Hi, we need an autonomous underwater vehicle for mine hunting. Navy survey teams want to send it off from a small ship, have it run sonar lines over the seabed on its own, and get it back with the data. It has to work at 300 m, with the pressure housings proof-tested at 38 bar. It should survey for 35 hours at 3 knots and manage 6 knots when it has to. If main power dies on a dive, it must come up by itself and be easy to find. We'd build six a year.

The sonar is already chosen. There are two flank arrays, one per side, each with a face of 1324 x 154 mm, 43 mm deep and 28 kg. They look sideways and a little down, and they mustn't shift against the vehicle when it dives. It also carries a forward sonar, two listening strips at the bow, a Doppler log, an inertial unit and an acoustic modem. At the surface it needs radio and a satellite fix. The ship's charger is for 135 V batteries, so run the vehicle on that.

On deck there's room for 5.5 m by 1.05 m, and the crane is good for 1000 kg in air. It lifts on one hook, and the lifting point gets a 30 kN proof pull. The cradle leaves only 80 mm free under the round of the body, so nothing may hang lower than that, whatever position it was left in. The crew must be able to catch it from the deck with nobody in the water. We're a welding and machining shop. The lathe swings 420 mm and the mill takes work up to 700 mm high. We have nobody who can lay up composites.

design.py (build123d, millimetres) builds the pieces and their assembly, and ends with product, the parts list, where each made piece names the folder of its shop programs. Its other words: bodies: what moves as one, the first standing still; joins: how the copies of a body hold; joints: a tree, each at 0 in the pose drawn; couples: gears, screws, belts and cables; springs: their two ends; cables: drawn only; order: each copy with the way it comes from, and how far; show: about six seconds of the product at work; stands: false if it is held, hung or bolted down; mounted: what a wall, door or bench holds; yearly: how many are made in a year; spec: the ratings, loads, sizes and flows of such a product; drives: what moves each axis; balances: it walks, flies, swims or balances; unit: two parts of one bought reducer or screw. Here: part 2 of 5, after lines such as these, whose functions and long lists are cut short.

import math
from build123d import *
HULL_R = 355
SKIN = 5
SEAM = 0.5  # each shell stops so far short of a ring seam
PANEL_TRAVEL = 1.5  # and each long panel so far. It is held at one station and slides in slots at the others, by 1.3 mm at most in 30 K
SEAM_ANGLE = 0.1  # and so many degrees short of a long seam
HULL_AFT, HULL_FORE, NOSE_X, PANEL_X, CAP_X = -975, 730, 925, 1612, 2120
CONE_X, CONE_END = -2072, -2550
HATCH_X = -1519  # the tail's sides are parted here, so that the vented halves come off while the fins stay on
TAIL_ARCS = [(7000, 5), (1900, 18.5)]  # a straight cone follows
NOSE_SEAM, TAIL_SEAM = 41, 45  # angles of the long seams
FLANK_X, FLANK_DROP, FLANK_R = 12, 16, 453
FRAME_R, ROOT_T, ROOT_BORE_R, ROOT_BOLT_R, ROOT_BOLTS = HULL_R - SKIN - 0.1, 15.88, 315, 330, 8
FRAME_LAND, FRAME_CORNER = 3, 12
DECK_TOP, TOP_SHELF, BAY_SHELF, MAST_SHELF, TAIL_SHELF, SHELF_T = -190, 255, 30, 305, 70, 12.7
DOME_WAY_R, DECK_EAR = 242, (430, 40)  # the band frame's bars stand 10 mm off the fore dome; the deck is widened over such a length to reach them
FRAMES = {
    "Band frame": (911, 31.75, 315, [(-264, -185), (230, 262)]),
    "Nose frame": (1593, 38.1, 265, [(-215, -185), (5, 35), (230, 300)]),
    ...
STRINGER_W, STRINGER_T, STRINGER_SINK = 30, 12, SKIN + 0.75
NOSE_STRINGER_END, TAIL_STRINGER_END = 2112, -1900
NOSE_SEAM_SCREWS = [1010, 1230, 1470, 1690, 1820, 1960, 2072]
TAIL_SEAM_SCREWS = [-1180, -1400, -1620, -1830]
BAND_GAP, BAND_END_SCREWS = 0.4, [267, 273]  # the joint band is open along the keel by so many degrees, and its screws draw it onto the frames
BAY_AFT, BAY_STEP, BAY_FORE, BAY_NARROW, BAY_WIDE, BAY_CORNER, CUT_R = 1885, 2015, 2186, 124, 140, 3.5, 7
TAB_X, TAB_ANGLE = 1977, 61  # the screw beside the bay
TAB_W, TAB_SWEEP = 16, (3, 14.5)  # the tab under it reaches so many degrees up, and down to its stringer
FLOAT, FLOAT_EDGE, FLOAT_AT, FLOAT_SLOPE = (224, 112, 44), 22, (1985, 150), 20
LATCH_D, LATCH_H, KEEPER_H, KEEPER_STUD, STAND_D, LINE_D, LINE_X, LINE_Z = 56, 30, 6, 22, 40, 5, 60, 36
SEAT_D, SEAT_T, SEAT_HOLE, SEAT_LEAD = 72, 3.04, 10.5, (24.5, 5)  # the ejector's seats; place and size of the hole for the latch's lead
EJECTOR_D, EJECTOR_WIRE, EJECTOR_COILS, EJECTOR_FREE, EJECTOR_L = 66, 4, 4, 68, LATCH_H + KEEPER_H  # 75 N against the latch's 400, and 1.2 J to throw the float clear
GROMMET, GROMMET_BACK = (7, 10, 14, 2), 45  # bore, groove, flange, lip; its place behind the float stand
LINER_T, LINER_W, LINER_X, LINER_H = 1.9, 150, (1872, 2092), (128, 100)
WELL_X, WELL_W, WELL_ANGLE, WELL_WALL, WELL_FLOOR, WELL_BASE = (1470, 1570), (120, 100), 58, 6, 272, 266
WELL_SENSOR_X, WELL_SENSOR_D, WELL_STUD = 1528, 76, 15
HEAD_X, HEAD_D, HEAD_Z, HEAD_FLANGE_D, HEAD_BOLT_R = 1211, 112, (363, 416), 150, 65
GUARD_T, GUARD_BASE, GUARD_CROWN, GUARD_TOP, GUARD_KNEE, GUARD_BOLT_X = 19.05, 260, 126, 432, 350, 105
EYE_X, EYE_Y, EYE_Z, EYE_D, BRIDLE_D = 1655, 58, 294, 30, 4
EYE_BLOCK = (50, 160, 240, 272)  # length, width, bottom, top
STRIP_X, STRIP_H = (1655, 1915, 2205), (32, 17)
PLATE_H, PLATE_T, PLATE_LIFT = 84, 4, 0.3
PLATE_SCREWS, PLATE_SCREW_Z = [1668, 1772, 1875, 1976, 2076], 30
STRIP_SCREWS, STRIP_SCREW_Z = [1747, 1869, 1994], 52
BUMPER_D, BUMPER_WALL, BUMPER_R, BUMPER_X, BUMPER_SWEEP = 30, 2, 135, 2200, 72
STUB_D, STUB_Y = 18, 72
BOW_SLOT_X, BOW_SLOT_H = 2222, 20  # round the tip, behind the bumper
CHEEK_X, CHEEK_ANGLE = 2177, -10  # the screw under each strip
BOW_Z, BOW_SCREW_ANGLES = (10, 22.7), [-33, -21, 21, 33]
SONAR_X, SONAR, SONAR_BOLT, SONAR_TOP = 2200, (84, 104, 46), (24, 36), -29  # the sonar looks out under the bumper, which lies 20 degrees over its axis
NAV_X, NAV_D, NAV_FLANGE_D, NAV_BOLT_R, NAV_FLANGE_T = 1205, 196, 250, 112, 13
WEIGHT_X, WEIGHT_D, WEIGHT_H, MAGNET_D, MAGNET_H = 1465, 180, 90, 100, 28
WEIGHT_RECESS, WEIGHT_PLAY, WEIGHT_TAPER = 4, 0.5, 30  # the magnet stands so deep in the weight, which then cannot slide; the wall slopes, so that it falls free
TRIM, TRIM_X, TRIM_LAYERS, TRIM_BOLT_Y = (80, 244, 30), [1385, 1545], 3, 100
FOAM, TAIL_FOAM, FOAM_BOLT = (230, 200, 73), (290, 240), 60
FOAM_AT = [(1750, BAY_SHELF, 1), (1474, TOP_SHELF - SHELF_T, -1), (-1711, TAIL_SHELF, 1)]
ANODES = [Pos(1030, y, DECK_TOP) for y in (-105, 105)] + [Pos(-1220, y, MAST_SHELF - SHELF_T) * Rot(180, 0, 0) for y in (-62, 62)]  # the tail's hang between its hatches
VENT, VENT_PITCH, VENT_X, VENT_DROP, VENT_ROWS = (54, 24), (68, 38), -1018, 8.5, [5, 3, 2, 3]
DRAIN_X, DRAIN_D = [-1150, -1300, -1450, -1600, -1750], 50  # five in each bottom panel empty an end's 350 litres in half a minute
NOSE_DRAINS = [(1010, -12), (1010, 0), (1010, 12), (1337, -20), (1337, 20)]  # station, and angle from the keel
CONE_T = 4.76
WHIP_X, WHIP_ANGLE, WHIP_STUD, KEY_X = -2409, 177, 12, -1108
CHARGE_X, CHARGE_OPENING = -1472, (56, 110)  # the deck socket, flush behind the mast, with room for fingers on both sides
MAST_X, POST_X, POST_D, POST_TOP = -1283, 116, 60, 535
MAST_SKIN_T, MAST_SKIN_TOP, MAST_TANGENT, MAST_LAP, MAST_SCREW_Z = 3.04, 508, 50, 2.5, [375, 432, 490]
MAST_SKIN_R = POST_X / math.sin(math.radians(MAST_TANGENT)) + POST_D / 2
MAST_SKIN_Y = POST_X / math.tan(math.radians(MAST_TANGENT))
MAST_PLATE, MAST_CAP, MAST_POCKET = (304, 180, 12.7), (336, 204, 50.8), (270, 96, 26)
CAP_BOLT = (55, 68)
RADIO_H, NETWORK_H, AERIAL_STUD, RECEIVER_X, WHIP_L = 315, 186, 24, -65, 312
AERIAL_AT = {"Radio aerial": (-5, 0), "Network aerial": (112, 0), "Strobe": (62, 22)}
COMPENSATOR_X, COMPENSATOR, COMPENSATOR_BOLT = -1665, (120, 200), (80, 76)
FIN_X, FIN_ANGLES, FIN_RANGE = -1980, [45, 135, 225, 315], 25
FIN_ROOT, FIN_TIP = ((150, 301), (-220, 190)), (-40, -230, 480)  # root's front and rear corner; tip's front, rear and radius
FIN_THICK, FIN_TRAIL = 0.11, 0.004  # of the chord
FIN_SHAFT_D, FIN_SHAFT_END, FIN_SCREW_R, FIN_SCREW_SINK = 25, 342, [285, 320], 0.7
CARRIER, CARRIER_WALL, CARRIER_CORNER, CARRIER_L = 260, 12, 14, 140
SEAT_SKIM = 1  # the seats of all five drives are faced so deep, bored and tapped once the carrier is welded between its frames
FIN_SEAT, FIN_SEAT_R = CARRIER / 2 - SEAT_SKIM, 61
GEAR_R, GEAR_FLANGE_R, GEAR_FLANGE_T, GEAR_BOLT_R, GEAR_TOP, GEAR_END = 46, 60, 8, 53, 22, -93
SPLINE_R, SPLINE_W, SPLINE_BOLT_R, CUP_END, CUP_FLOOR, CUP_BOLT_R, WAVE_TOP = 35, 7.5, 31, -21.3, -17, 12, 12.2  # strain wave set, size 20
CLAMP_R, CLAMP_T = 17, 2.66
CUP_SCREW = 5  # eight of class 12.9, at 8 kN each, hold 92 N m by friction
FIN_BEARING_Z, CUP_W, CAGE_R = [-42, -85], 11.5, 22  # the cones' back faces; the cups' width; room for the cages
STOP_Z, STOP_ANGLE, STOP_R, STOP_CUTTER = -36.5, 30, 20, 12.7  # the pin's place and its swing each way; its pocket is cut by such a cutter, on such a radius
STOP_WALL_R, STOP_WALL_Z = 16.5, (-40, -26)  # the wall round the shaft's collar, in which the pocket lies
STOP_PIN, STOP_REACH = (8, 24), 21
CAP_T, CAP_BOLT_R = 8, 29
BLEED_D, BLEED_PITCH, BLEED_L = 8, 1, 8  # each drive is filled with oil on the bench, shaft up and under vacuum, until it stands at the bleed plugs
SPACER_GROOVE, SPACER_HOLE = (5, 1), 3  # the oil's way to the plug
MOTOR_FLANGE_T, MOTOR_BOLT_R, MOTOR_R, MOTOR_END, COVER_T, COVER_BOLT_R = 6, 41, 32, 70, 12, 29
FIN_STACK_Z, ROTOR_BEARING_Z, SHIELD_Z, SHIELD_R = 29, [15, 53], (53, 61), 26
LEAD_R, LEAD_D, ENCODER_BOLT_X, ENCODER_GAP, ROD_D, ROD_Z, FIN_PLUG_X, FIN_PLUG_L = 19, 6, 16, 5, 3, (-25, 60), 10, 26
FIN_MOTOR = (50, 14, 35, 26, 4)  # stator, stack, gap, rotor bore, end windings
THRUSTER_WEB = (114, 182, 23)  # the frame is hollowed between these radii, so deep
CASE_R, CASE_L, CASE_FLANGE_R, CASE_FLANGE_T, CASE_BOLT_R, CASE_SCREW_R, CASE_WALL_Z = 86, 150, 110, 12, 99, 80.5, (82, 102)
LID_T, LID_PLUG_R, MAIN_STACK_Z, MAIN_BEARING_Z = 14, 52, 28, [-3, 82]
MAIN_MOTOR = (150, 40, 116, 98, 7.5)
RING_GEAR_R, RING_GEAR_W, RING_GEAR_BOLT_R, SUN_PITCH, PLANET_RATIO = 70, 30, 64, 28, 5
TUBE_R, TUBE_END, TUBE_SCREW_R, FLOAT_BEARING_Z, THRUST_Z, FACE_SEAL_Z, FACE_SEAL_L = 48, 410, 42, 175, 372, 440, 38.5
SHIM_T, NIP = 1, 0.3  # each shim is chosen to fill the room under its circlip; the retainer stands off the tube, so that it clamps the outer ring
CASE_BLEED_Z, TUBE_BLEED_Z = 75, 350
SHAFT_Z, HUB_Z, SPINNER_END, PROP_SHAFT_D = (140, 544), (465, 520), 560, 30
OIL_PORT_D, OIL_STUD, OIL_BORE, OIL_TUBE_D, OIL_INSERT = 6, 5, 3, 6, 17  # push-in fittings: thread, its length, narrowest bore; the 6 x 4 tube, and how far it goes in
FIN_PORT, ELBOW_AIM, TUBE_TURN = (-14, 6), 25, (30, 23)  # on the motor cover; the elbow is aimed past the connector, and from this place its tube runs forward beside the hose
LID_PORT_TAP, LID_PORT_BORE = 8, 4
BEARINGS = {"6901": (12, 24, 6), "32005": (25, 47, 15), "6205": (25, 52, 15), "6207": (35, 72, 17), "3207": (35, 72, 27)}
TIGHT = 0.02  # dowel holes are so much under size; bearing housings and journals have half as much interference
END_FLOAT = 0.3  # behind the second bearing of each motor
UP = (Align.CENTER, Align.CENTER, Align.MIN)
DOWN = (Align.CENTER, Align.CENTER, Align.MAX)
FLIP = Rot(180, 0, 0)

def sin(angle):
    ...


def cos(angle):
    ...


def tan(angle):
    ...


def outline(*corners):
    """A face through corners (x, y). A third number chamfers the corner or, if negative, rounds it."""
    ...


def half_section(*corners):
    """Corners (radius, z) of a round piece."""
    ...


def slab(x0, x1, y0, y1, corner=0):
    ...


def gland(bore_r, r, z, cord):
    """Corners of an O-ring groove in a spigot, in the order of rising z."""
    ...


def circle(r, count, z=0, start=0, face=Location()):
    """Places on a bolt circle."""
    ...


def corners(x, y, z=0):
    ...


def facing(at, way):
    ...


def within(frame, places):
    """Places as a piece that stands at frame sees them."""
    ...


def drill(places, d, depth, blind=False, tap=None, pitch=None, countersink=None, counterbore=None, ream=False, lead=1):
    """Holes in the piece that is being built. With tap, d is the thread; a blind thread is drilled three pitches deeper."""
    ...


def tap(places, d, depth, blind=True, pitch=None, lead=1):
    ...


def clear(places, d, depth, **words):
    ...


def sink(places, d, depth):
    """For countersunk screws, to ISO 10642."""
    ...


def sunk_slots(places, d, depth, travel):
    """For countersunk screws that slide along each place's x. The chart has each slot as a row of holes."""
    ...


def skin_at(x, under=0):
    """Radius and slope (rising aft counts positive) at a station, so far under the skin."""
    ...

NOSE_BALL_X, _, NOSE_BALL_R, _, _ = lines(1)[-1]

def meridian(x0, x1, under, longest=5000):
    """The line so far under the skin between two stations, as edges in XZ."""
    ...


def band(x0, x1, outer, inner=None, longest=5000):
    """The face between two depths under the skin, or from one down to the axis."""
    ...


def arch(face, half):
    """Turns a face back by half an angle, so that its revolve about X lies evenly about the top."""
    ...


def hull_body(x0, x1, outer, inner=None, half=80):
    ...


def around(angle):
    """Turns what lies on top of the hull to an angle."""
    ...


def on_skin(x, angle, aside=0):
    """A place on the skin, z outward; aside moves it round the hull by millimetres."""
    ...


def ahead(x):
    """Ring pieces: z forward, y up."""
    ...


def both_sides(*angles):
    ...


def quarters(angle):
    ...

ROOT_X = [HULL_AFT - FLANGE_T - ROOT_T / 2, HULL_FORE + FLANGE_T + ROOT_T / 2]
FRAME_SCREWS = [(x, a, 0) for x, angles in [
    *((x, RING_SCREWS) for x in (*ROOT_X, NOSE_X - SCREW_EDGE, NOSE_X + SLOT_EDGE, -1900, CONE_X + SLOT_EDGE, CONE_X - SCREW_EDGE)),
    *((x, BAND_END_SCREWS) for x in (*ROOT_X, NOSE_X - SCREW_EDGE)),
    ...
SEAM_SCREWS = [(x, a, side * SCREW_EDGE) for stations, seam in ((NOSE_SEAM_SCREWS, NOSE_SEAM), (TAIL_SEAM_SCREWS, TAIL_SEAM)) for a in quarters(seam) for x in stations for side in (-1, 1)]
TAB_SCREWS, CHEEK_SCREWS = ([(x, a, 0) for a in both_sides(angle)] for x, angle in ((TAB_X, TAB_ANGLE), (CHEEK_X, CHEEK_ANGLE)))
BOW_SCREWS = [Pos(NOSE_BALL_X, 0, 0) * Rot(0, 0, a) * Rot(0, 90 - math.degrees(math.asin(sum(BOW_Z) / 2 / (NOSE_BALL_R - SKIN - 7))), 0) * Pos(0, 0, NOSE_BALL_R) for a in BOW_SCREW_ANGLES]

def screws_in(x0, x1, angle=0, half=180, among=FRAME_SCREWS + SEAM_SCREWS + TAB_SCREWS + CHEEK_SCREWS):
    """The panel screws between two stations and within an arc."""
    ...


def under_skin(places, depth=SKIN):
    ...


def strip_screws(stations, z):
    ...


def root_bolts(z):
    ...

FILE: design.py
def frame_rim(name):
    """A frame's edge as (radius, z): a short land at its larger face, then the line of the shell."""
    x, thick, _, _ = FRAMES[name]
    radius = lambda z: min(skin_at(x + z, SKIN + 0.1)[0], FRAME_R)
    if abs(radius(0) - radius(thick)) < 0.5:
        return [(min(radius(0), radius(thick)), z) for z in (0, thick)]
    if x > 0:
        return [(radius(FRAME_LAND), 0), (radius(FRAME_LAND), FRAME_LAND), (radius(thick), thick)]
    return [(radius(0), 0), (radius(thick - FRAME_LAND), thick - FRAME_LAND), (radius(thick - FRAME_LAND), thick)]


def frame_notches(name):
    """Where the stringers pass."""
    x, thick, _, bars = FRAMES[name]
    floor = min(skin_at(x + z, STRINGER_SINK + STRINGER_T)[0] for z in (0, thick)) - 5
    return [Rot(0, 0, a) * slab(floor, frame_rim(name)[1][0] + 18, -STRINGER_W / 2 - 0.1, STRINGER_W / 2 + 0.1, 5) for a in quarters(NOSE_SEAM if x > 0 else TAIL_SEAM) if bars]


def frame(name):
    x, thick, bore, bars = FRAMES[name]
    with BuildPart() as ring:
        revolve(half_section((0, 0), *frame_rim(name), (0, thick)), Axis.Z)
        with BuildSketch(mode=Mode.PRIVATE) as windows:
            Circle(bore)
            for low, high in bars:
                add(slab(-HULL_R, HULL_R, low, high), mode=Mode.SUBTRACT)
            if bars:
                fillet([v for v in windows.vertices() if any(abs(v.Y - z) < 0.01 for bar in bars for z in bar)], 7 if name == "Mast frame" else FRAME_CORNER)
        extrude(windows.sketch, thick, dir=(0, 0, 1), mode=Mode.SUBTRACT)
        for notch in frame_notches(name):
            extrude(notch, thick, mode=Mode.SUBTRACT)
        if screws := screws_in(x, x + thick, among=FRAME_SCREWS):
            tap(within(ahead(x), under_skin(screws, SKIN + 0.1)), 5, 13)
    return ring.part


def make_band_frame():
    thick = FRAMES["Band frame"][1]
    with BuildPart() as ring:
        add(frame("Band frame"))
        Hole(DOME_WAY_R)
        drill(root_bolts(thick), 14, thick)  # for the driver, on its way to the root screws
    return ring.part


def make_nose_frame():
    return frame("Nose frame")


STUB_SCREWS = [Pos(side * STUB_Y, 0, 0) * FLIP for side in (-1, 1)]


CAP_FRAME_GAP = slab(-BAY_NARROW / 2, BAY_NARROW / 2, 60, 175, 5)  # open under the bay


def make_cap_frame():
    thick = FRAMES["Cap frame"][1]
    with BuildPart() as ring:
        add(frame("Cap frame"))
        extrude(CAP_FRAME_GAP, thick, mode=Mode.SUBTRACT)
        clear(STUB_SCREWS, 8, thick)
    return ring.part


def make_mast_frame():
    thick = FRAMES["Mast frame"][1]
    with BuildPart() as ring:
        add(frame("Mast frame"))
        drill(root_bolts(thick), 14, thick)  # for the driver
    return ring.part


def make_tail_frame():
    return frame("Tail frame")


CARRIER_WAY_R, CARRIER_WAY_D, THRUSTER_WAY_R = 205, 100, 194  # flood holes


def make_carrier_frame():
    with BuildPart() as ring:
        add(frame("Carrier frame"))
        with Locations(*circle(CARRIER_WAY_R, 8, 0, 22.5)):
            Hole(CARRIER_WAY_D / 2)
    return ring.part


def make_thruster_frame():
    inner, outer, deep = THRUSTER_WEB
    with BuildPart() as ring:
        add(frame("Thruster frame"))
        revolve(half_section((0, 0), (outer, 0), (outer, deep), (inner, deep), (inner, SEAT_SKIM), (0, SEAT_SKIM)), Axis.Z, mode=Mode.SUBTRACT)
        tap(circle(CASE_BOLT_R, 8, SEAT_SKIM, 22.5, FLIP), 8, 20)
        drill(circle(THRUSTER_WAY_R, 4, 0, 0, FLIP), 16, FRAMES["Thruster frame"][1])
    return ring.part


def stringer(x0, x1, seam):
    with BuildPart() as bar:
        path = meridian(x0, x1, STRINGER_SINK + STRINGER_T / 2)
        with BuildSketch(Plane(path[0] @ 0, x_dir=(0, 1, 0), z_dir=path[0] % 0)):
            Rectangle(STRINGER_W, STRINGER_T)
        sweep(path=Wire(path))
        tap(within(around(seam), under_skin(screws_in(x0, x1, seam, 10, SEAM_SCREWS), STRINGER_SINK - 0.2)), 5, STRINGER_T, blind=False)
    return bar.part


NOSE_STRINGER = (ROOT_X[1] + ROOT_T / 2, NOSE_STRINGER_END)
TAIL_STRINGER = (TAIL_STRINGER_END, ROOT_X[0] - ROOT_T / 2 - 0.05)


def make_nose_stringer():
    return stringer(*NOSE_STRINGER, NOSE_SEAM)


def make_tail_stringer():
    return stringer(*TAIL_STRINGER, TAIL_SEAM)


TAB_R = skin_at(TAB_X)[0] / cos(skin_at(TAB_X)[1])  # the skin's curvature across the hull


def make_bay_tab():  # z is the screw's axis, from the skin
    outer = TAB_R - STRINGER_SINK
    with BuildPart() as tab:
        revolve(Pos(0, 0, -TAB_R) * Rot(-TAB_SWEEP[1], 0, 0) * Plane.XZ.location * slab(-TAB_W / 2, TAB_W / 2, outer - STRINGER_T, outer), Axis((0, 0, -TAB_R), (1, 0, 0)), sum(TAB_SWEEP))
        tap([Pos(0, 0, -STRINGER_SINK)], 5, STRINGER_T, blind=False)
    return tab.part


def shelf(aft, fore, width, top, windows=()):
    """A plate between two frames, in the hull's coordinates."""
    with BuildPart() as plate:
        with BuildSketch(Plane.XY.offset(top - SHELF_T)):
            add(slab(sum(FRAMES[aft][:2]), FRAMES[fore][0], -width / 2, width / 2))
            for x, y, d in windows:
                with Locations((x, y)):
                    Circle(d / 2, mode=Mode.SUBTRACT)
        extrude(amount=SHELF_T)
    return plate.part


def foam_bolts(stack, high=0):
    x, z, way = FOAM_AT[stack]
    return [facing((x + side * FOAM_BOLT, 0, z + way * high), (0, 0, way)) for side in (-1, 1)]


NAV_BOLTS = [Pos(NAV_X, 0, DECK_TOP) * p for p in circle(NAV_BOLT_R, 4, 0, 45)]
LOG_BOLTS = [Pos(NAV_X, 0, DECK_TOP - SHELF_T) * p for p in circle(NAV_BOLT_R, 4, 0, 0, FLIP)]
TRIM_BOLTS = [Pos(x, side * TRIM_BOLT_Y, DECK_TOP) for x in TRIM_X for side in (-1, 1)]
HEAD_BOLTS = [Pos(HEAD_X, 0, TOP_SHELF) * p for p in circle(HEAD_BOLT_R, 4, 0, 45)]
GUARD_BOLTS = [Pos(HEAD_X + side * GUARD_BOLT_X, 0, TOP_SHELF - SHELF_T) * FLIP for side in (-1, 1)]
LINER_BOLTS = [Pos(x, side * 45, BAY_SHELF) for x in (LINER_X[0] + 25, LINER_X[1] - 25) for side in (-1, 1)]
FLOAT_SEAT = Pos(FLOAT_AT[0], 0, FLOAT_AT[1]) * Rot(0, FLOAT_SLOPE, 0)
STAND_TOP = FLOAT_SEAT * Pos(0, 0, -EJECTOR_L - 2 * SEAT_T)
STAND_X = STAND_TOP.position.X
POST_BOLTS = [Pos(MAST_X + side * POST_X, 0, MAST_SHELF - SHELF_T) * FLIP for side in (-1, 1)]
COMPENSATOR_BOLTS = [Pos(COMPENSATOR_X, 0, TAIL_SHELF - SHELF_T) * FLIP * p for p in corners(*COMPENSATOR_BOLT)]
SONAR_BOLTS = [Pos(SONAR_X, 0, SONAR_TOP + SHELF_T) * p for p in corners(*SONAR_BOLT)]


def make_nose_deck():
    aft, (wide, long), width = sum(FRAMES["Band frame"][:2]), DECK_EAR, 300
    ears = [(aft, wide / 2), (aft + long, wide / 2), (aft + long + (wide - width) / 2, width / 2)]
    with BuildPart() as deck:
        extrude(Pos(0, 0, DECK_TOP - SHELF_T) * outline(*ears, *[(x, -y) for x, y in ears[::-1]]), SHELF_T)
        add(shelf("Band frame", "Nose frame", width, DECK_TOP))
        with Locations((NAV_X, 0, DECK_TOP)):
            Hole(75)
        with Locations((1030, 0, DECK_TOP)):
            Hole(35)
        tap(NAV_BOLTS + LOG_BOLTS + TRIM_BOLTS + ANODES[:2], 8, SHELF_T, blind=False)
        clear([Pos(WEIGHT_X, 0, DECK_TOP)], 10, SHELF_T)
        drill([Pos(WEIGHT_X, 35, DECK_TOP)], 12, SHELF_T)  # the magnet's lead
        drill([Pos(NAV_X, 0, DECK_TOP) * p for p in circle(NAV_BOLT_R, 2, 0, 22.5)], 8 - TIGHT, SHELF_T, ream=True)
    return deck.part


def make_top_shelf():
    with BuildPart() as plate:
        add(shelf("Band frame", "Nose frame", 160, TOP_SHELF, [(HEAD_X, 0, 60), (1020, 0, 80)]))
        tap(HEAD_BOLTS, 6, SHELF_T, blind=False)
        tap(foam_bolts(1), 8, SHELF_T, blind=False)
        clear(GUARD_BOLTS, 8, SHELF_T)
    return plate.part


def make_bay_shelf():
    with BuildPart() as plate:
        add(shelf("Nose frame", "Cap frame", 120, BAY_SHELF))
        tap(foam_bolts(0), 8, SHELF_T, blind=False)
        tap(LINER_BOLTS, 5, SHELF_T, blind=False)
        clear([Pos(STAND_X, 0, BAY_SHELF)], 8, SHELF_T)
        drill([Pos(STAND_X - GROMMET_BACK, 0, BAY_SHELF)], GROMMET[2] + 2, SHELF_T)  # the latch's lead
    return plate.part


def make_mast_shelf():
    with BuildPart() as plate:
        add(shelf("Tail frame", "Mast frame", 180, MAST_SHELF, [(MAST_X, 0, 100)]))
        clear(POST_BOLTS, 10, SHELF_T)
        tap(ANODES[2:], 8, SHELF_T, blind=False)
        tap([Pos(KEY_X, 0, MAST_SHELF)], 12, SHELF_T, blind=False, pitch=1.5)
        tap([Pos(CHARGE_X, 0, MAST_SHELF)], 16, SHELF_T, blind=False, pitch=1.5)
    return plate.part


def make_tail_shelf():
    with BuildPart() as plate:
        add(shelf("Carrier frame", "Tail frame", 180, TAIL_SHELF))
        tap(foam_bolts(2), 8, SHELF_T, blind=False)
        tap(COMPENSATOR_BOLTS, 6, SHELF_T, blind=False)
    return plate.part


BOW_R = math.sqrt((NOSE_BALL_R - SKIN) ** 2 - BOW_Z[1] ** 2) - 0.1


def make_bow_plate():
    with BuildPart() as plate:
        with BuildSketch(Plane.XY.offset(BOW_Z[0])):
            with Locations((NOSE_BALL_X, 0)):
                Circle(BOW_R)
            add(slab(sum(FRAMES["Cap frame"][:2]), NOSE_BALL_X, -BOW_R, BOW_R))
            add(slab(CAP_X - 50, sum(FRAMES["Cap frame"][:2]), -HULL_R, HULL_R), mode=Mode.SUBTRACT)
        extrude(amount=BOW_Z[1] - BOW_Z[0])
        drill([Pos(SONAR_X, 0, BOW_Z[1]) * p for p in corners(*SONAR_BOLT)], 10, BOW_Z[1] - BOW_Z[0])  # for the sonar's screws and their driver
        tap(under_skin(BOW_SCREWS, SKIN + 1.2), 5, 12, lead=2)
    return plate.part


def make_sonar_plate():
    edge = lambda x: math.sqrt(skin_at(x, SKIN + 0.1)[0] ** 2 - SONAR_TOP ** 2)
    side = [(sum(FRAMES["Cap frame"][:2]), edge(CHEEK_X - 15)), *((x, edge(x)) for x in (CHEEK_X - 15, CHEEK_X, CHEEK_X + 15)), (SONAR_X + SONAR_BOLT[0] + 12, SONAR[1] / 2)]
    with BuildPart() as plate:
        extrude(Pos(0, 0, SONAR_TOP) * outline(*side, *[(x, -y) for x, y in side[::-1]]), SHELF_T)
        clear(SONAR_BOLTS, 5, SHELF_T)
        tap(under_skin([on_skin(*screw) for screw in CHEEK_SCREWS], SKIN + 1.2), 5, 12, lead=2)
    return plate.part


def make_eye_block():
    length, width, bottom, top = EYE_BLOCK
    aft = sum(FRAMES["Nose frame"][:2])
    with BuildPart() as block:
        extrude(Pos(0, 0, bottom) * slab(aft, aft + length, -width / 2, width / 2), top - bottom)
        with Locations((EYE_X, -EYE_Y, top), (EYE_X, EYE_Y, top)):
            Cylinder(EYE_D / 2, EYE_Z - top, align=UP)
        tap([Pos(EYE_X, side * EYE_Y, EYE_Z) for side in (-1, 1)], 12, 24)
    return block.part


def make_fin_carrier():
    """A square tube along X, with a seat for an actuator in each side."""
    with BuildPart() as carrier:
        with BuildSketch(Plane.YZ):
            RectangleRounded(CARRIER, CARRIER, CARRIER_CORNER)
            RectangleRounded(CARRIER - 2 * CARRIER_WALL, CARRIER - 2 * CARRIER_WALL, CARRIER_CORNER - CARRIER_WALL, mode=Mode.SUBTRACT)
        extrude(amount=CARRIER_L / 2 - 0.05, both=True)
        sides = [Rot(90 * k, 0, 0) * Pos(0, 0, FIN_SEAT) for k in range(4)]
        with Locations(*sides):
            Cylinder(FIN_SEAT_R, SEAT_SKIM, align=UP, mode=Mode.SUBTRACT)
            Cylinder(GEAR_R + 0.05, CARRIER_WALL, align=DOWN, mode=Mode.SUBTRACT)
        tap([side * p for side in sides for p in circle(GEAR_BOLT_R, 6, 0, 30)], 6, CARRIER_WALL - SEAT_SKIM, blind=False)
    return carrier.part


# Shells. Each is modelled on top of the hull, as it lies on its forming tool: (aft end, fore end, angle, half width, station of its round screw holes)
PANELS = {
    "Nose top panel": (NOSE_X, CAP_X, 90, 90 - NOSE_SEAM, NOSE_SEAM_SCREWS[2]),
    "Nose bottom panel": (NOSE_X, CAP_X, 270, 90 - NOSE_SEAM, NOSE_SEAM_SCREWS[2]),
    "Nose side panel": (NOSE_X, PANEL_X, 0, NOSE_SEAM, NOSE_SEAM_SCREWS[1]),
    "Bow side panel": (PANEL_X, CAP_X, 0, NOSE_SEAM, NOSE_SEAM_SCREWS[5]),
    "Tail top panel": (CONE_X, HULL_AFT, 90, TAIL_SEAM, HATCH_X),
    "Tail bottom panel": (CONE_X, HULL_AFT, 270, TAIL_SEAM, HATCH_X),
    "Fin side panel": (CONE_X, HATCH_X, 0, TAIL_SEAM, TAIL_SEAM_SCREWS[3]),
    "Tail port panel": (HATCH_X, HULL_AFT, 0, TAIL_SEAM, TAIL_SEAM_SCREWS[0]),
    "Tail starboard panel": (HATCH_X, HULL_AFT, 180, TAIL_SEAM, TAIL_SEAM_SCREWS[0]),
}
HATCHES = ["Tail port panel", "Tail starboard panel"]  # they open on the aft plugs, the root screws, the anodes and the compensator


def panel(name, *openings):
    """openings: (angle from the panel's middle, sketch), each cut along the radius at that angle. The screws in the slots are only run down until they seat."""
    x0, x1, angle, half, held = PANELS[name]
    screws = within(around(angle), screws_in(x0, x1, angle, half))
    with BuildPart() as shell:
        revolve(arch(band(x0 + PANEL_TRAVEL, x1 - PANEL_TRAVEL, 0, SKIN, longest=100), half - SEAM_ANGLE), Axis.X, 2 * (half - SEAM_ANGLE))
        for turn, sketch in openings:
            extrude(Rot(turn, 0, 0) * Pos(0, 0, 60) * sketch, HULL_R, dir=(0, -sin(turn), cos(turn)), mode=Mode.SUBTRACT)
        sink([place for place in screws if abs(place.position.X - held) < 1], 5, SKIN)
        sunk_slots([place for place in screws if abs(place.position.X - held) > 1], 5, SKIN, PANEL_TRAVEL)
    return shell.part


def round_opening(x, y, d):
    return Face(Wire.make_circle(d / 2, Plane((x, y, 0))))


def bay_opening():
    side = [(x, wide / 2, -BAY_CORNER) for x, wide in ((BAY_AFT, BAY_NARROW), (BAY_STEP - 4, BAY_NARROW), (BAY_STEP + 4, BAY_WIDE), (BAY_FORE, BAY_WIDE))]
    return outline(*side, *[(x, -y, r) for x, y, r in side[::-1]])


def well_opening(grow=0):
    side = [(x + way * grow, wide / 2 + grow, -CUT_R - grow) for x, wide, way in zip(WELL_X, WELL_W, (-1, 1))]
    return outline(*side, *[(x, -y, r) for x, y, r in side[::-1]])


def strip_opening(grow=0):
    wide, narrow, r = STRIP_H[0] / 2 + grow, STRIP_H[1] / 2 + grow, 3.5 + grow
    side = [(STRIP_X[0] - grow, wide, -r), (STRIP_X[1] + grow, wide, -r), (STRIP_X[1] + grow, narrow), (STRIP_X[2] + grow, narrow, -r)]
    return outline(*side, *[(x, -y, *rest) for x, y, *rest in side[::-1]])


def mast_opening():
    with BuildSketch() as opening:
        with Locations((MAST_X, -MAST_SKIN_Y)):
            Circle(MAST_SKIN_R + MAST_SKIN_T + 1.5)
        with Locations((MAST_X, MAST_SKIN_Y)):
            Circle(MAST_SKIN_R + MAST_SKIN_T + 1.5, mode=Mode.INTERSECT)
        fillet(opening.vertices().filter_by(lambda v: abs(v.Y) < 0.01), 20)
    return opening.sketch.face()


def openings(name):
    """What is routed out of each panel."""
    seam = PANELS[name][3] - SEAM_ANGLE
    shafts = [(side * seam, round_opening(FIN_X, 0, FIN_SHAFT_D + 5)) for side in (-1, 1)]
    vents = lambda side: [(-side * VENT_DROP, Pos(VENT_X - k * VENT_PITCH[0], side * (row - 1.5) * VENT_PITCH[1]) * slab(-VENT[0] / 2, VENT[0] / 2, -VENT[1] / 2, VENT[1] / 2, 5))
                          for row, count in enumerate(VENT_ROWS) for k in range(count)]
    return {
        "Nose top panel": lambda: [(0, bay_opening()), (0, round_opening(HEAD_X, 0, HEAD_FLANGE_D + 4)), (0, slab(HEAD_X - GUARD_BASE / 2 - 5, HEAD_X + GUARD_BASE / 2 + 5, -GUARD_T / 2 - 1, GUARD_T / 2 + 1, 5)),
                                   *((0, round_opening(EYE_X, side * EYE_Y, EYE_D + 2)) for side in (-1, 1)), *((side * (90 - WELL_ANGLE), well_opening()) for side in (-1, 1))],
        "Nose bottom panel": lambda: [(0, round_opening(NAV_X, 0, NAV_D + 6)), (0, round_opening(WEIGHT_X, 0, WEIGHT_D + 12)),
                                      *((turn, round_opening(x, 0, DRAIN_D)) for x, turn in NOSE_DRAINS)],
        "Nose side panel": lambda: [],
        "Bow side panel": lambda: [(0, strip_opening(SEAM))],
        "Tail top panel": lambda: shafts + [(0, mast_opening()), (0, round_opening(KEY_X, 0, 26)), (0, slab(CHARGE_X - CHARGE_OPENING[0] / 2, CHARGE_X + CHARGE_OPENING[0] / 2, -CHARGE_OPENING[1] / 2, CHARGE_OPENING[1] / 2, CHARGE_OPENING[0] / 2))],
        "Tail bottom panel": lambda: shafts + [(0, round_opening(x, 0, DRAIN_D)) for x in DRAIN_X],
        "Fin side panel": lambda: shafts,
        "Tail port panel": lambda: vents(1),
        "Tail starboard panel": lambda: vents(-1),
    }[name]()


def make_nose_top_panel():
    return panel("Nose top panel", *openings("Nose top panel"))


def make_nose_bottom_panel():
    return panel("Nose bottom panel", *openings("Nose bottom panel"))


def make_nose_side_panel():
    return panel("Nose side panel")


def make_bow_side_panel():
    with BuildPart() as shell:
        add(panel("Bow side panel", *openings("Bow side panel")))
        sink(strip_screws(STRIP_SCREWS, STRIP_SCREW_Z), 5, SKIN)
        clear(strip_screws(PLATE_SCREWS, PLATE_SCREW_Z), 4, SKIN)
    return shell.part


def make_tail_top_panel():
    return panel("Tail top panel", *openings("Tail top panel"))


def make_tail_bottom_panel():
    return panel("Tail bottom panel", *openings("Tail bottom panel"))


def make_fin_side_panel():
    return panel("Fin side panel", *openings("Fin side panel"))


def make_tail_port_panel():
    return panel("Tail port panel", *openings("Tail port panel"))


def make_tail_starboard_panel():
    return panel("Tail starboard panel", *openings("Tail starboard panel"))


def make_side_plate():
    with BuildPart() as plate:
        add(hull_body(PANEL_X + 2, CAP_X - 2, -PLATE_LIFT - PLATE_T, -PLATE_LIFT, 30))
        extrude(slab(PANEL_X, CAP_X, -PLATE_H / 2, PLATE_H / 2), HULL_R, mode=Mode.INTERSECT)
        extrude(strip_opening(SEAM), HULL_R, mode=Mode.SUBTRACT)
        sink(under_skin(strip_screws(PLATE_SCREWS, PLATE_SCREW_Z), -PLATE_LIFT - PLATE_T), 4, PLATE_T)
    return plate.part


def make_nose_cap():
    with BuildPart() as cap:
        revolve(band(CAP_X + SEAM, NOSE_BALL_X + NOSE_BALL_R, 0, SKIN), Axis.X)
        extrude(Pos(0, 0, 40) * bay_opening(), HULL_R, mode=Mode.SUBTRACT)
        for angle in (0, 180):
            extrude(around(angle) * Pos(0, 0, 40) * strip_opening(SEAM), HULL_R, mode=Mode.SUBTRACT)
        extrude(Plane.YZ.offset(BOW_SLOT_X) * slab(-HULL_R, HULL_R, -BOW_SLOT_H / 2, BOW_SLOT_H / 2), NOSE_BALL_R, dir=(1, 0, 0), mode=Mode.SUBTRACT)
        sink(screws_in(CAP_X, BAY_FORE) + BOW_SCREWS, 5, SKIN)
    return cap.part


BAND_T, BAND_L = 4.76, NOSE_X - HULL_FORE - 2 * SEAM
BAND_WAYS = [on_skin(850, a) for a in both_sides(-FLANK_DROP)]  # the array cables come out under the fairings


def make_joint_band():
    with BuildPart() as ring:
        revolve(Rot(0, 0, 270 + BAND_GAP / 2) * Plane.XZ.location * slab(HULL_R - SKIN, HULL_R - SKIN + BAND_T, 0, BAND_L), Axis.Z, 360 - BAND_GAP)
        sink(within(ahead(HULL_FORE + SEAM), screws_in(HULL_FORE, NOSE_X)), 5, SKIN)
        drill(within(ahead(HULL_FORE + SEAM), BAND_WAYS), 20, SKIN)
    return ring.part


CONE_SLOPE = TAIL_ARCS[-1][1]
CONE_NOSE, CONE_CORNER = 16, 10  # spun closed, then faced off by so much

def make_tail_cone():
    """z runs forward from the small end."""
    length = CONE_X - SEAM - CONE_END
    small, large = skin_at(CONE_END, SKIN)[0], skin_at(CONE_X - SEAM, SKIN)[0]
    with BuildPart() as cone:
        revolve(half_section((small, 0), (small + CONE_T / cos(CONE_SLOPE), 0), (large + CONE_T * cos(CONE_SLOPE), length - CONE_T * sin(CONE_SLOPE)), (large, length)), Axis.Z)
        sink(within(ahead(CONE_END), screws_in(CONE_END, CONE_X)), 5, SKIN)
        tap(within(ahead(CONE_END), under_skin([on_skin(WHIP_X, WHIP_ANGLE)], SKIN - CONE_T)), 10, CONE_T, blind=False, pitch=1)
    return cone.part


# Fittings of the nose

def make_sensor_well():
    with BuildPart() as well:
        extrude(Pos(0, 0, WELL_BASE) * well_opening(WELL_WALL), HULL_R - WELL_BASE)
        add(hull_body(WELL_X[0] - 20, WELL_X[1] + 20, SKIN + 0.2), mode=Mode.INTERSECT)
        extrude(Pos(0, 0, WELL_FLOOR) * well_opening(), HULL_R - WELL_FLOOR, mode=Mode.SUBTRACT)
        drill([Pos(WELL_SENSOR_X, 0, WELL_FLOOR)], 12.6, WELL_FLOOR - WELL_BASE)
    return well.part


def make_head_guard():
    """An arch over the acoustic head; y is the height over the hull's axis."""
    window, shoulder = HEAD_D / 2 + 3, HEAD_FLANGE_D / 2 + 3
    side = [(window, HEAD_Z[1] + 4, -7), (window, TOP_SHELF + 40, -7), (shoulder, TOP_SHELF + 20, -7), (shoulder, TOP_SHELF), (GUARD_BASE / 2, TOP_SHELF), (GUARD_BASE / 2, GUARD_KNEE), (GUARD_CROWN / 2 + 6, GUARD_TOP, -20)]
    with BuildPart() as guard:
        extrude(outline(*side, *[(-x, *rest) for x, *rest in side[::-1]]), GUARD_T)
        tap([facing((side * GUARD_BOLT_X, TOP_SHELF, GUARD_T / 2), (0, -1, 0)) for side in (-1, 1)], 8, 20)
    return guard.part


def make_bumper():
    with BuildPart() as bumper:
        with BuildSketch(Plane.XZ.rotated((0, 0, -BUMPER_SWEEP))):
            with Locations((BUMPER_R, 0)):
                Circle(BUMPER_D / 2)
                Circle(BUMPER_D / 2 - BUMPER_WALL, mode=Mode.SUBTRACT)
        revolve(axis=Axis.Z, revolution_arc=2 * BUMPER_SWEEP)
    return bumper.part


def make_bumper_plug():
    r = BUMPER_D / 2
    with BuildPart() as plug:
        revolve(half_section((0, -4), (r - BUMPER_WALL - 0.2, -4, 0.5), (r - BUMPER_WALL - 0.2, 0), (r, 0), (r, 3, 1), (0, 3)), Axis.Z)
    return plug.part


STUB_X = sum(FRAMES["Cap frame"][:2])
STUB_MITRE = math.degrees(math.asin(STUB_Y / (BUMPER_R - BUMPER_D / 2)))
STUB_L = BUMPER_X + (BUMPER_R - BUMPER_D / 2) * cos(STUB_MITRE) - 0.5 - STUB_X


def make_bumper_stub():
    with BuildPart() as stub:
        Cylinder(STUB_D / 2, STUB_L + STUB_D, align=UP)
        split(bisect_by=Plane((0, 0, STUB_L), z_dir=(sin(STUB_MITRE), 0, cos(STUB_MITRE))), keep=Keep.BOTTOM)
        tap([Location() * FLIP], 8, 20)
    return stub.part


def make_recovery_float():
    with BuildPart() as body:
        with BuildSketch():
            RectangleRounded(*FLOAT[:2], FLOAT_EDGE + 6)
        extrude(amount=FLOAT[2])
        fillet(body.edges().group_by(Axis.Z)[-1], FLOAT_EDGE)
        tap([Location() * FLIP], 10, KEEPER_STUD + 3)
        drill([Pos(LINE_X, 0, 0) * FLIP], 2 * LINE_D, KEEPER_STUD + 3, blind=True)  # the line's frayed end is potted here
    return body.part


STAND_L = STAND_TOP.position.Z - BAY_SHELF - LINER_T


def make_float_stand():
    top = Pos(0, 0, STAND_L) * Rot(0, FLOAT_SLOPE, 0)
    with BuildPart() as stand:
        Cylinder(STAND_D / 2, STAND_L + STAND_D, align=UP)
        split(bisect_by=Plane(top), keep=Keep.BOTTOM)
        tap([top], 8, 16)
        tap([Location() * FLIP], 8, 20)
        drill([facing((0, STAND_D / 2, LINE_Z), (0, 1, 0))], LINE_D + 1, STAND_D)  # the line is knotted behind it
    return stand.part


def make_spring_seat():
    with BuildPart() as seat:
        with BuildSketch():
            Circle(SEAT_D / 2)
            Circle(SEAT_HOLE / 2, mode=Mode.SUBTRACT)
            with Locations((0, SEAT_LEAD[0])):
                Circle(SEAT_LEAD[1] / 2, mode=Mode.SUBTRACT)
        extrude(amount=SEAT_T)
    return seat.part


def make_ejector_spring():
    with BuildPart() as spring:
        Cylinder(EJECTOR_D / 2, EJECTOR_L, align=UP)
        Hole(EJECTOR_D / 2 - EJECTOR_WIRE)
    return spring.part


def make_bay_liner():
    outer, bend = LINER_W / 2, 2
    with BuildPart() as liner:
        side = [(outer - LINER_T, LINER_T, -bend), (outer - LINER_T, HULL_R), (outer, HULL_R), (outer, 0, -bend - LINER_T)]
        extrude(Plane.YZ.offset(LINER_X[0]) * outline(*side, *[(-x, *rest) for x, *rest in side[::-1]]), LINER_X[1] - LINER_X[0], dir=(1, 0, 0))
        extrude(Plane.XZ * outline((LINER_X[0], 0), (LINER_X[1], 0), (LINER_X[1], LINER_H[1]), (LINER_X[0], LINER_H[0])), LINER_W, both=True, mode=Mode.INTERSECT)
        clear([Pos(0, 0, LINER_T - BAY_SHELF) * p for p in LINER_BOLTS], 5, LINER_T)
        clear([Pos(STAND_X, 0, LINER_T)], 8, LINER_T)
        drill([Pos(STAND_X - GROMMET_BACK, 0, LINER_T)], GROMMET[1], LINER_T)
    return liner.part


def make_drop_weight():  # it hangs on a permanent magnet, without power, until the release coil is fired
    seat = MAGNET_D / 2 + WEIGHT_PLAY
    with BuildPart() as weight:
        revolve(half_section((0, -WEIGHT_H), (WEIGHT_D / 2, -WEIGHT_H, 8), (WEIGHT_D / 2, 0, 2), (seat + WEIGHT_RECESS * tan(WEIGHT_TAPER), 0), (seat, -WEIGHT_RECESS), (0, -WEIGHT_RECESS)), Axis.Z)
    return weight.part


def make_trim_weight():
    with BuildPart() as weight:
        Box(*TRIM, align=UP)
        clear([Pos(0, side * TRIM_BOLT_Y, TRIM[2]) for side in (-1, 1)], 8, TRIM[2])
    return weight.part


def make_foam_block(plan=FOAM[:2]):
    with BuildPart() as block:
        with BuildSketch():
            RectangleRounded(*plan, 30)
        extrude(amount=FOAM[2])
        clear([Pos(side * FOAM_BOLT, 0, FOAM[2]) for side in (-1, 1)], 8, FOAM[2])
    return block.part


# Mast

MAST_SCREWS = [Pos(0, -MAST_SKIN_Y, z) * Rot(0, 0, side * MAST_TANGENT) * facing((0, MAST_SKIN_R + MAST_SKIN_T, 0), (0, 1, 0)) for side in (1, -1) for z in MAST_SCREW_Z]
MAST_SIDES = [Pos(MAST_X, 0, 0) * Rot(0, 0, a) for a in (0, 180)]


def make_mast_post():
    length = POST_TOP - MAST_SHELF
    with BuildPart() as post:
        revolve(half_section((0, 0), (POST_D / 2, 0, 0.5), (POST_D / 2, length, 0.5), (0, length)), Axis.Z)
        tap([Pos(0, 0, length), Location() * FLIP], 10, 22)
        tap([Rot(0, 0, side * (90 - MAST_TANGENT)) * facing((POST_D / 2, 0, z - MAST_SHELF), (1, 0, 0)) for side in (1, -1) for z in MAST_SCREW_Z], 4, 10)
    return post.part


def make_mast_skin():
    half = MAST_TANGENT + MAST_LAP
    with BuildPart() as skin:
        revolve(Pos(0, -MAST_SKIN_Y, 0) * Rot(0, 0, 90 - half) * Plane.XZ.location * slab(MAST_SKIN_R, MAST_SKIN_R + MAST_SKIN_T, MAST_SHELF + 1, MAST_SKIN_TOP), Axis((0, -MAST_SKIN_Y, 0), (0, 0, 1)), 2 * half)
        clear(MAST_SCREWS, 4, MAST_SKIN_T)
    return skin.part


def make_mast_plate():
    with BuildPart() as plate:
        with BuildSketch():
            Ellipse(MAST_PLATE[0] / 2, MAST_PLATE[1] / 2)
            with Locations((25, 0)):
                SlotOverall(100, 50, mode=Mode.SUBTRACT)  # the aerials' leads
        extrude(amount=MAST_PLATE[2])
        clear(circle(POST_X, 2, MAST_PLATE[2]), 10, MAST_PLATE[2])
        tap(corners(*CAP_BOLT, MAST_PLATE[2]), 5, MAST_PLATE[2], blind=False)
        tap([Pos(RECEIVER_X, 0, MAST_PLATE[2])], 8, MAST_PLATE[2], blind=False)
    return plate.part


def make_mast_cap():
    with BuildPart() as cap:
        with BuildSketch():
            Ellipse(MAST_CAP[0] / 2, MAST_CAP[1] / 2)
        extrude(amount=MAST_CAP[2])
        fillet(cap.edges().group_by(Axis.Z)[-1], 8)
        with BuildSketch():
            SlotOverall(*MAST_POCKET[:2])
        extrude(amount=MAST_POCKET[2], mode=Mode.SUBTRACT)
        clear(corners(*CAP_BOLT, MAST_CAP[2]), 5, MAST_CAP[2], counterbore=(10, 6))
        tap([Pos(*at, MAST_CAP[2]) for at in AERIAL_AT.values()], 12, MAST_CAP[2] - MAST_POCKET[2], blind=False)
        drill([Pos(30, -25, MAST_CAP[2])], 4, MAST_CAP[2] - MAST_POCKET[2])  # lets the air out of the pocket
    return cap.part


# Fins and their actuators

def foil(place):
    """A symmetric four-digit foil of chord 1, from its nose (0) to its tail (1): chordwise place and half thickness."""
    x = 1 - cos(90 * place)
    return x, 5 * FIN_THICK * (0.2969 * math.sqrt(x) - 0.126 * x - 0.3516 * x ** 2 + 0.2843 * x ** 3 - 0.1036 * x ** 4) + x * FIN_TRAIL / 2


def fin_point(r, place):
    """A point of the blade: x forward from the shaft, y the radius, z across. A negative place lies on the other side."""
    (x0, r0), (x1, r1) = FIN_ROOT
    nose = x0 + (FIN_TIP[0] - x0) * (r - r0) / (FIN_TIP[2] - r0)
    tail = x1 + (FIN_TIP[1] - x1) * (r - r1) / (FIN_TIP[2] - r1)
    back, across = foil(abs(place))
    return nose + (tail - nose) * back, r, math.copysign((nose - tail) * across, place)


def fin_section(r):
    points = [Vector(fin_point(r, k / 16)) for k in range(-16, 17)]
    return Face(Wire([Edge.make_spline(points, parameters=list(range(33))), Edge.make_line(points[-1], points[0])]))


FIN_ROOT_SLOPE = (FIN_ROOT[0][1] - FIN_ROOT[1][1]) / (FIN_ROOT[0][0] - FIN_ROOT[1][0])
FIN_ROOT_R = FIN_ROOT[1][1] - FIN_ROOT[1][0] * FIN_ROOT_SLOPE  # where the shaft enters


def fin_half_thickness(r):
    """Over the shaft."""
    nose, tail = fin_point(r, 0)[0], fin_point(r, 1)[0]
    return fin_point(r, math.acos(tail / (tail - nose)) / (math.pi / 2))[2]


FIN_SCREWS = [facing((0, r, side * fin_half_thickness(r)), (0, 0, side)) for r in FIN_SCREW_R for side in (1, -1)]  # from both faces into the shaft


def make_fin_blade():
    with BuildPart() as blade:
        loft([fin_section(FIN_ROOT[1][1] - 5), fin_section(FIN_TIP[2])], ruled=True)
        split(bisect_by=Plane((0, FIN_ROOT_R, 0), z_dir=(-FIN_ROOT_SLOPE, 1, 0)))
        clear(FIN_SCREWS, 8, FIN_SHAFT_D / 2, countersink=round(2.24 * 8 + 2 * FIN_SCREW_SINK, 1), lead=2)
        drill([facing((0, FIN_ROOT_R - 5, 0), (0, -1, 0))], FIN_SHAFT_D, FIN_SHAFT_END - FIN_ROOT_R + 7, blind=True)
    return blade.part


def housing_r(number):
    return BEARINGS[number][1] / 2 - TIGHT / 4


def journal_r(number):
    return BEARINGS[number][0] / 2 + TIGHT / 4


SPACER_Z = (FIN_BEARING_Z[1] + BEARINGS["32005"][2], FIN_BEARING_Z[0] - BEARINGS["32005"][2])
CUP_Z = (SPACER_Z[1] + CUP_W, SPACER_Z[0] - CUP_W)  # the housing's shoulder and the cap clamp both cups on their spacer
FIN_CLIP_Z = FIN_BEARING_Z[1] - SHIM_T
FIN_LAND_Z = (GEAR_END - CAP_T - 3, FIN_CLIP_Z - 1.3)  # the seal's land, as far as the circlip's groove; it is ground with the bearing seats, to k5
FIN_BLEED, CASE_BLEED, TUBE_BLEED = (facing((0, r, z), (0, 1, 0)) for r, z in ((CAP_BOLT_R + 5, sum(SPACER_Z) / 2), (CASE_R, CASE_BLEED_Z), (TUBE_R, TUBE_BLEED_Z)))


def bleed_hole(place, bore):
    tap([place], BLEED_D, place.position.Y - bore, blind=False, pitch=BLEED_PITCH)


def stop_pocket():
    """A sector with flat ends, so that the stop pin meets them with its flank."""
    rim, flank = STOP_R + STOP_CUTTER / 2, STOP_PIN[0] / 2
    half = STOP_ANGLE + math.degrees(math.asin(flank / rim))
    with BuildSketch() as pocket:
        with BuildLine():
            arc = CenterArc((0, 0), rim, -half, 2 * half)
            Polyline(arc @ 1, (-flank / sin(STOP_ANGLE), 0), arc @ 0)
        make_face()
        fillet(pocket.vertices().sort_by(Axis.X)[1:], STOP_CUTTER / 2)
    return pocket.sketch


def make_gear_housing():
    seat, flange, bore = CUP_Z[0], -GEAR_FLANGE_T, housing_r("32005")
    with BuildPart() as housing:
        revolve(half_section((SPLINE_R + 1, GEAR_TOP, 1), (GEAR_R, GEAR_TOP, 1), (GEAR_R, 0), (GEAR_FLANGE_R, 0, 0.5), (GEAR_FLANGE_R, flange, 0.5), (38, flange), (38, -28, 2), (CAP_BOLT_R + 5, -28),
                             (CAP_BOLT_R + 5, GEAR_END, 0.5), (bore, GEAR_END, 1), (bore, seat), (CAGE_R, seat), (CAGE_R, STOP_WALL_Z[0]), *((STOP_WALL_R, z) for z in STOP_WALL_Z), (26.5, STOP_WALL_Z[1]),
                             (26.5, 0), (SPLINE_R + 0.015, 0), (SPLINE_R + 0.015, SPLINE_W, 0.5), (SPLINE_R + 1, SPLINE_W)), Axis.Z)
        extrude(Pos(0, 0, FIN_BEARING_Z[0]) * stop_pocket(), STOP_WALL_Z[1] - FIN_BEARING_Z[0], dir=(0, 0, 1), mode=Mode.SUBTRACT)
        tap(circle(SPLINE_BOLT_R, 12), 3, 8)
        tap(circle(MOTOR_BOLT_R, 6, GEAR_TOP), 4, 10)
        tap(circle(CAP_BOLT_R, 4, GEAR_END, 45, FLIP), 4, 10)
        clear(circle(GEAR_BOLT_R, 6, flange, 30, FLIP), 6, GEAR_FLANGE_T)
        bleed_hole(FIN_BLEED, bore)
    return housing.part


def make_seal_cap():
    end, r = GEAR_END - CAP_T, housing_r("32005") - 0.02
    with BuildPart() as cap:
        revolve(half_section((20, end, 0.5), (CAP_BOLT_R + 5, end, 0.5), (CAP_BOLT_R + 5, GEAR_END, 0.3), (r, GEAR_END), *gland(housing_r("32005"), r, GEAR_END + 4, 2), (r, CUP_Z[1], 0.5),
                             (CAGE_R, CUP_Z[1]), (CAGE_R, FIN_BEARING_Z[1]), (20, FIN_BEARING_Z[1]), (20, GEAR_END + 4), (14, GEAR_END + 4), (14, end + 7), (20, end + 7)), Axis.Z)
        clear(circle(CAP_BOLT_R, 4, end, 45, FLIP), 4, CAP_T)
    return cap.part


def make_bearing_spacer():
    length, bore, r, (wide, deep) = SPACER_Z[1] - SPACER_Z[0], 20.5, 23.4, SPACER_GROOVE
    low, high = (length - wide) / 2, (length + wide) / 2
    with BuildPart() as spacer:
        revolve(half_section((bore, 0), (r, 0, 0.5), (r, low), (r - deep, low), (r - deep, high), (r, high), (r, length, 0.5), (bore, length)), Axis.Z)
        drill(circle(r - deep, 4, length / 2, 0, Rot(0, 90, 0)), SPACER_HOLE, r - deep - bore)
    return spacer.part


def make_fin_shaft():
    r, end, seat, clip = journal_r("32005"), FIN_SEAT - FIN_SHAFT_END, FIN_BEARING_Z[0], FIN_CLIP_Z
    with BuildPart() as shaft:
        revolve(half_section((0, end), (r - 0.02, end, 1.5), (r - 0.02, FIN_LAND_Z[0] - 1), (r, FIN_LAND_Z[0]), (r, FIN_LAND_Z[1]), (11.95, FIN_LAND_Z[1]), (11.95, clip), (r, clip), (r, seat), (16, seat, 0.3), (16, CUP_END, 0.3),
                             (7.98, CUP_END), (7.98, CUP_FLOOR - 0.5, 0.5), (0, CUP_FLOOR - 0.5)), Axis.Z)
        tap(circle(CUP_BOLT_R, 8, CUP_END, 22.5), CUP_SCREW, 8.3)
        drill([Pos(0, 0, CUP_FLOOR - 0.5)], ROD_D + 0.03, CUP_FLOOR - 0.5 - ROD_Z[0], blind=True, ream=True)
        drill([facing((16, 0, STOP_Z), (1, 0, 0))], STOP_PIN[0] - TIGHT, 16 - STOP_REACH + STOP_PIN[1], blind=True, ream=True)
        tap([facing((0, FIN_SHAFT_D / 2, FIN_SEAT - at), (0, 1, 0)) for at in FIN_SCREW_R], 8, FIN_SHAFT_D, blind=False)
    return shaft.part


def make_clamp_ring():
    with BuildPart() as ring:
        Cylinder(CLAMP_R, CLAMP_T, align=UP)
        Hole(6)
        clear(circle(CUP_BOLT_R, 8, CLAMP_T, 22.5), CUP_SCREW, CLAMP_T)
    return ring.part


def make_fin_motor_housing():
    r, top, start = SPLINE_R + 0.98, GEAR_TOP + MOTOR_FLANGE_T, ROTOR_BEARING_Z[0] - 2
    stator, seat, bore = FIN_MOTOR[0] / 2 + 0.025, ROTOR_BEARING_Z[0] + BEARINGS["6901"][2], housing_r("6901")
    with BuildPart() as housing:
        revolve(half_section((10, start), (r, start, 0.5), *gland(SPLINE_R + 1, r, GEAR_TOP - 4, 2), (r, GEAR_TOP), (GEAR_R - 0.2, GEAR_TOP, 0.3), (GEAR_R - 0.2, top, 0.5), (MOTOR_R, top), (MOTOR_R, MOTOR_END, 0.3),
                             (SHIELD_R, MOTOR_END, 0.8), (SHIELD_R, SHIELD_Z[0]), (stator, SHIELD_Z[0], 0.3), (stator, FIN_STACK_Z), (stator - 1.3, FIN_STACK_Z), (stator - 1.3, seat + 2), (bore, seat + 2, 0.5),
                             (bore, ROTOR_BEARING_Z[0]), (10, ROTOR_BEARING_Z[0])), Axis.Z)
        clear(circle(MOTOR_BOLT_R, 6, top), 4, MOTOR_FLANGE_T)
        tap(circle(COVER_BOLT_R, 4, MOTOR_END, 45), 3, 9)
    return housing.part


def key_seat(r, z, wide, long, deep):
    """The floor of a keyway on the +Y side of a shaft, to DIN 6885: x along the key, z outward."""
    return Plane((0, r - deep, z), x_dir=(0, 0, 1), z_dir=(0, 1, 0)).location


KEYS = {"Wave key": (4.5, 6.1, 3, 10, 1.8), "Sun key": (8, 118, 5, 20, 3), "Carrier key": (14, 156, 8, 25, 4), "Propeller key": (PROP_SHAFT_D / 2, 492, 8, 40, 4)}  # shaft radius, z, width, length, depth


def keyway(name):
    _, _, wide, long, deep = KEYS[name]
    extrude(key_seat(*KEYS[name]) * slab(-long / 2, long / 2, -wide / 2, wide / 2, wide / 2), deep + 1, mode=Mode.SUBTRACT)


def make_fin_rotor_shaft():
    front, rear, r = ROTOR_BEARING_Z[0] + BEARINGS["6901"][2], ROTOR_BEARING_Z[1], journal_r("6901")
    seat, start, end = FIN_MOTOR[3] / 2 - 0.015, FIN_STACK_Z - 2, rear + BEARINGS["6901"][2]
    with BuildPart() as shaft:  # hollow, for the encoder's rod
        revolve(half_section((1.8, 0), (4.485, 0, 0.4), (4.485, WAVE_TOP), (r, WAVE_TOP, 0.4), (r, front), (7.8, front), (7.8, start - 3), (seat + 2, start - 3, 0.3), (seat + 2, start), (seat, start),
                             (seat, start + FIN_MOTOR[1] + 4, 0.5), (7.8, start + FIN_MOTOR[1] + 4), (7.8, rear), (r, rear), (r, end, 0.4), (1.8, end)), Axis.Z)
        keyway("Wave key")
    return shaft.part


def make_end_shield():
    (low, high), bore, floor = SHIELD_Z, housing_r("6901"), ROTOR_BEARING_Z[1] + BEARINGS["6901"][2] + END_FLOAT
    with BuildPart() as shield:
        revolve(half_section((bore, low, 0.4), (SHIELD_R - 0.02, low, 0.4), (SHIELD_R - 0.02, high, 0.4), (10, high), (10, floor), (bore, floor)), Axis.Z)
        drill(circle(LEAD_R, 2, high, 90), LEAD_D, high - low)
        tap(circle(ENCODER_BOLT_X, 2, high), 3, high - low, blind=False)
    return shield.part


COVER_PORT = Pos(*FIN_PORT, MOTOR_END + COVER_T)


def make_fin_motor_cover():
    r, end = SHIELD_R - 0.02, MOTOR_END + COVER_T
    with BuildPart() as cover:
        revolve(half_section((22.5, SHIELD_Z[1]), (r, SHIELD_Z[1], 0.5), *gland(SHIELD_R, r, MOTOR_END - 4, 2), (r, MOTOR_END), (MOTOR_R, MOTOR_END, 0.3), (MOTOR_R, end, 0.5), (0, end),
                             (0, MOTOR_END + 3), (22.5, MOTOR_END + 3)), Axis.Z)
        clear(circle(COVER_BOLT_R, 4, end, 45), 3, COVER_T)
        tap([Pos(FIN_PLUG_X, 0, end)], 12, COVER_T - 3, blind=False, pitch=1.5)
        tap([COVER_PORT], OIL_PORT_D, COVER_T - 3, blind=False)
    return cover.part


def make_encoder_rod():
    with BuildPart() as rod:
        Cylinder(ROD_D / 2, ROD_Z[1] - ROD_Z[0], align=UP)
    return rod.part


# Thruster and propeller

def make_thruster_case():
    stator, (near, far) = MAIN_MOTOR[0] / 2 + 0.025, CASE_WALL_Z
    seat, floor = MAIN_STACK_Z + MAIN_MOTOR[1], MAIN_BEARING_Z[1] + BEARINGS["6205"][2]
    with BuildPart() as case:
        revolve(half_section((stator, 0, 1), (CASE_FLANGE_R, 0, 1), (CASE_FLANGE_R, CASE_FLANGE_T, 1), (CASE_R, CASE_FLANGE_T), (CASE_R, CASE_L, 0.5), (RING_GEAR_R + 0.02, CASE_L, 1), (RING_GEAR_R + 0.02, far),
                             (22, far), (22, floor), (housing_r("6205"), floor), (housing_r("6205"), near, 0.5), (stator - 2.5, near), (stator - 2.5, seat), (stator, seat)), Axis.Z)
        clear(circle(CASE_BOLT_R, 8, 0, 22.5, FLIP), 8, CASE_FLANGE_T)
        tap(circle(CASE_SCREW_R, 8, 0, 0, FLIP) + circle(CASE_SCREW_R, 8, CASE_L), 5, 15)
        tap(circle(RING_GEAR_BOLT_R, 8, far), 5, 12)
        bleed_hole(CASE_BLEED, stator - 2.5)
    return case.part


LID_PORT = Pos(LID_PLUG_R, 0, -LID_T) * FLIP


def make_thruster_lid():
    bore, floor = MAIN_MOTOR[0] / 2 + 0.025, MAIN_BEARING_Z[0] - END_FLOAT
    r, end = bore - 0.04, MAIN_BEARING_Z[0] + BEARINGS["6205"][2]
    with BuildPart() as lid:
        revolve(half_section((0, -LID_T), (CASE_R, -LID_T, 1), (CASE_R, 0, 0.3), (r, 0), *gland(bore, r, 6, 3), (r, end, 1), (housing_r("6205"), end, 0.5), (housing_r("6205"), floor),
                             (21, floor), (21, MAIN_BEARING_Z[0] - 2), (0, MAIN_BEARING_Z[0] - 2)), Axis.Z)
        clear(circle(CASE_SCREW_R, 8, -LID_T, 0, FLIP), 5, LID_T)
        tap([Pos(0, -LID_PLUG_R, -LID_T) * FLIP], 16, LID_T + end, blind=False, pitch=1.5)
        tap([Pos(0, LID_PLUG_R, -LID_T) * FLIP], 12, LID_T + end, blind=False, pitch=1.5)  # oil filler
        tap([LID_PORT], OIL_PORT_D, LID_PORT_TAP)
        drill([LID_PORT], LID_PORT_BORE, LID_T + end)
    return lid.part


SUN_Z = (CASE_WALL_Z[1] + 2, CASE_WALL_Z[1] + RING_GEAR_W)


def make_thruster_rotor_shaft():
    wide, seat, start = BEARINGS["6205"][2], MAIN_MOTOR[3] / 2 - 0.015, MAIN_STACK_Z - 2
    (front, rear), end, r = MAIN_BEARING_Z, start + MAIN_MOTOR[1] + 4, journal_r("6205")
    with BuildPart() as shaft:
        revolve(half_section((0, front), (r, front, 1), (r, front + wide), (16, front + wide), (16, start - 4), (seat + 3, start - 4, 0.5), (seat + 3, start), (seat, start), (seat, end, 1), (16, end), (16, rear),
                             (r, rear), (r, rear + wide, 0.8), (10, rear + wide), (10, SUN_Z[0]), (7.985, SUN_Z[0]), (7.985, SUN_Z[1], 0.5), (0, SUN_Z[1])), Axis.Z)
        keyway("Sun key")
    return shaft.part
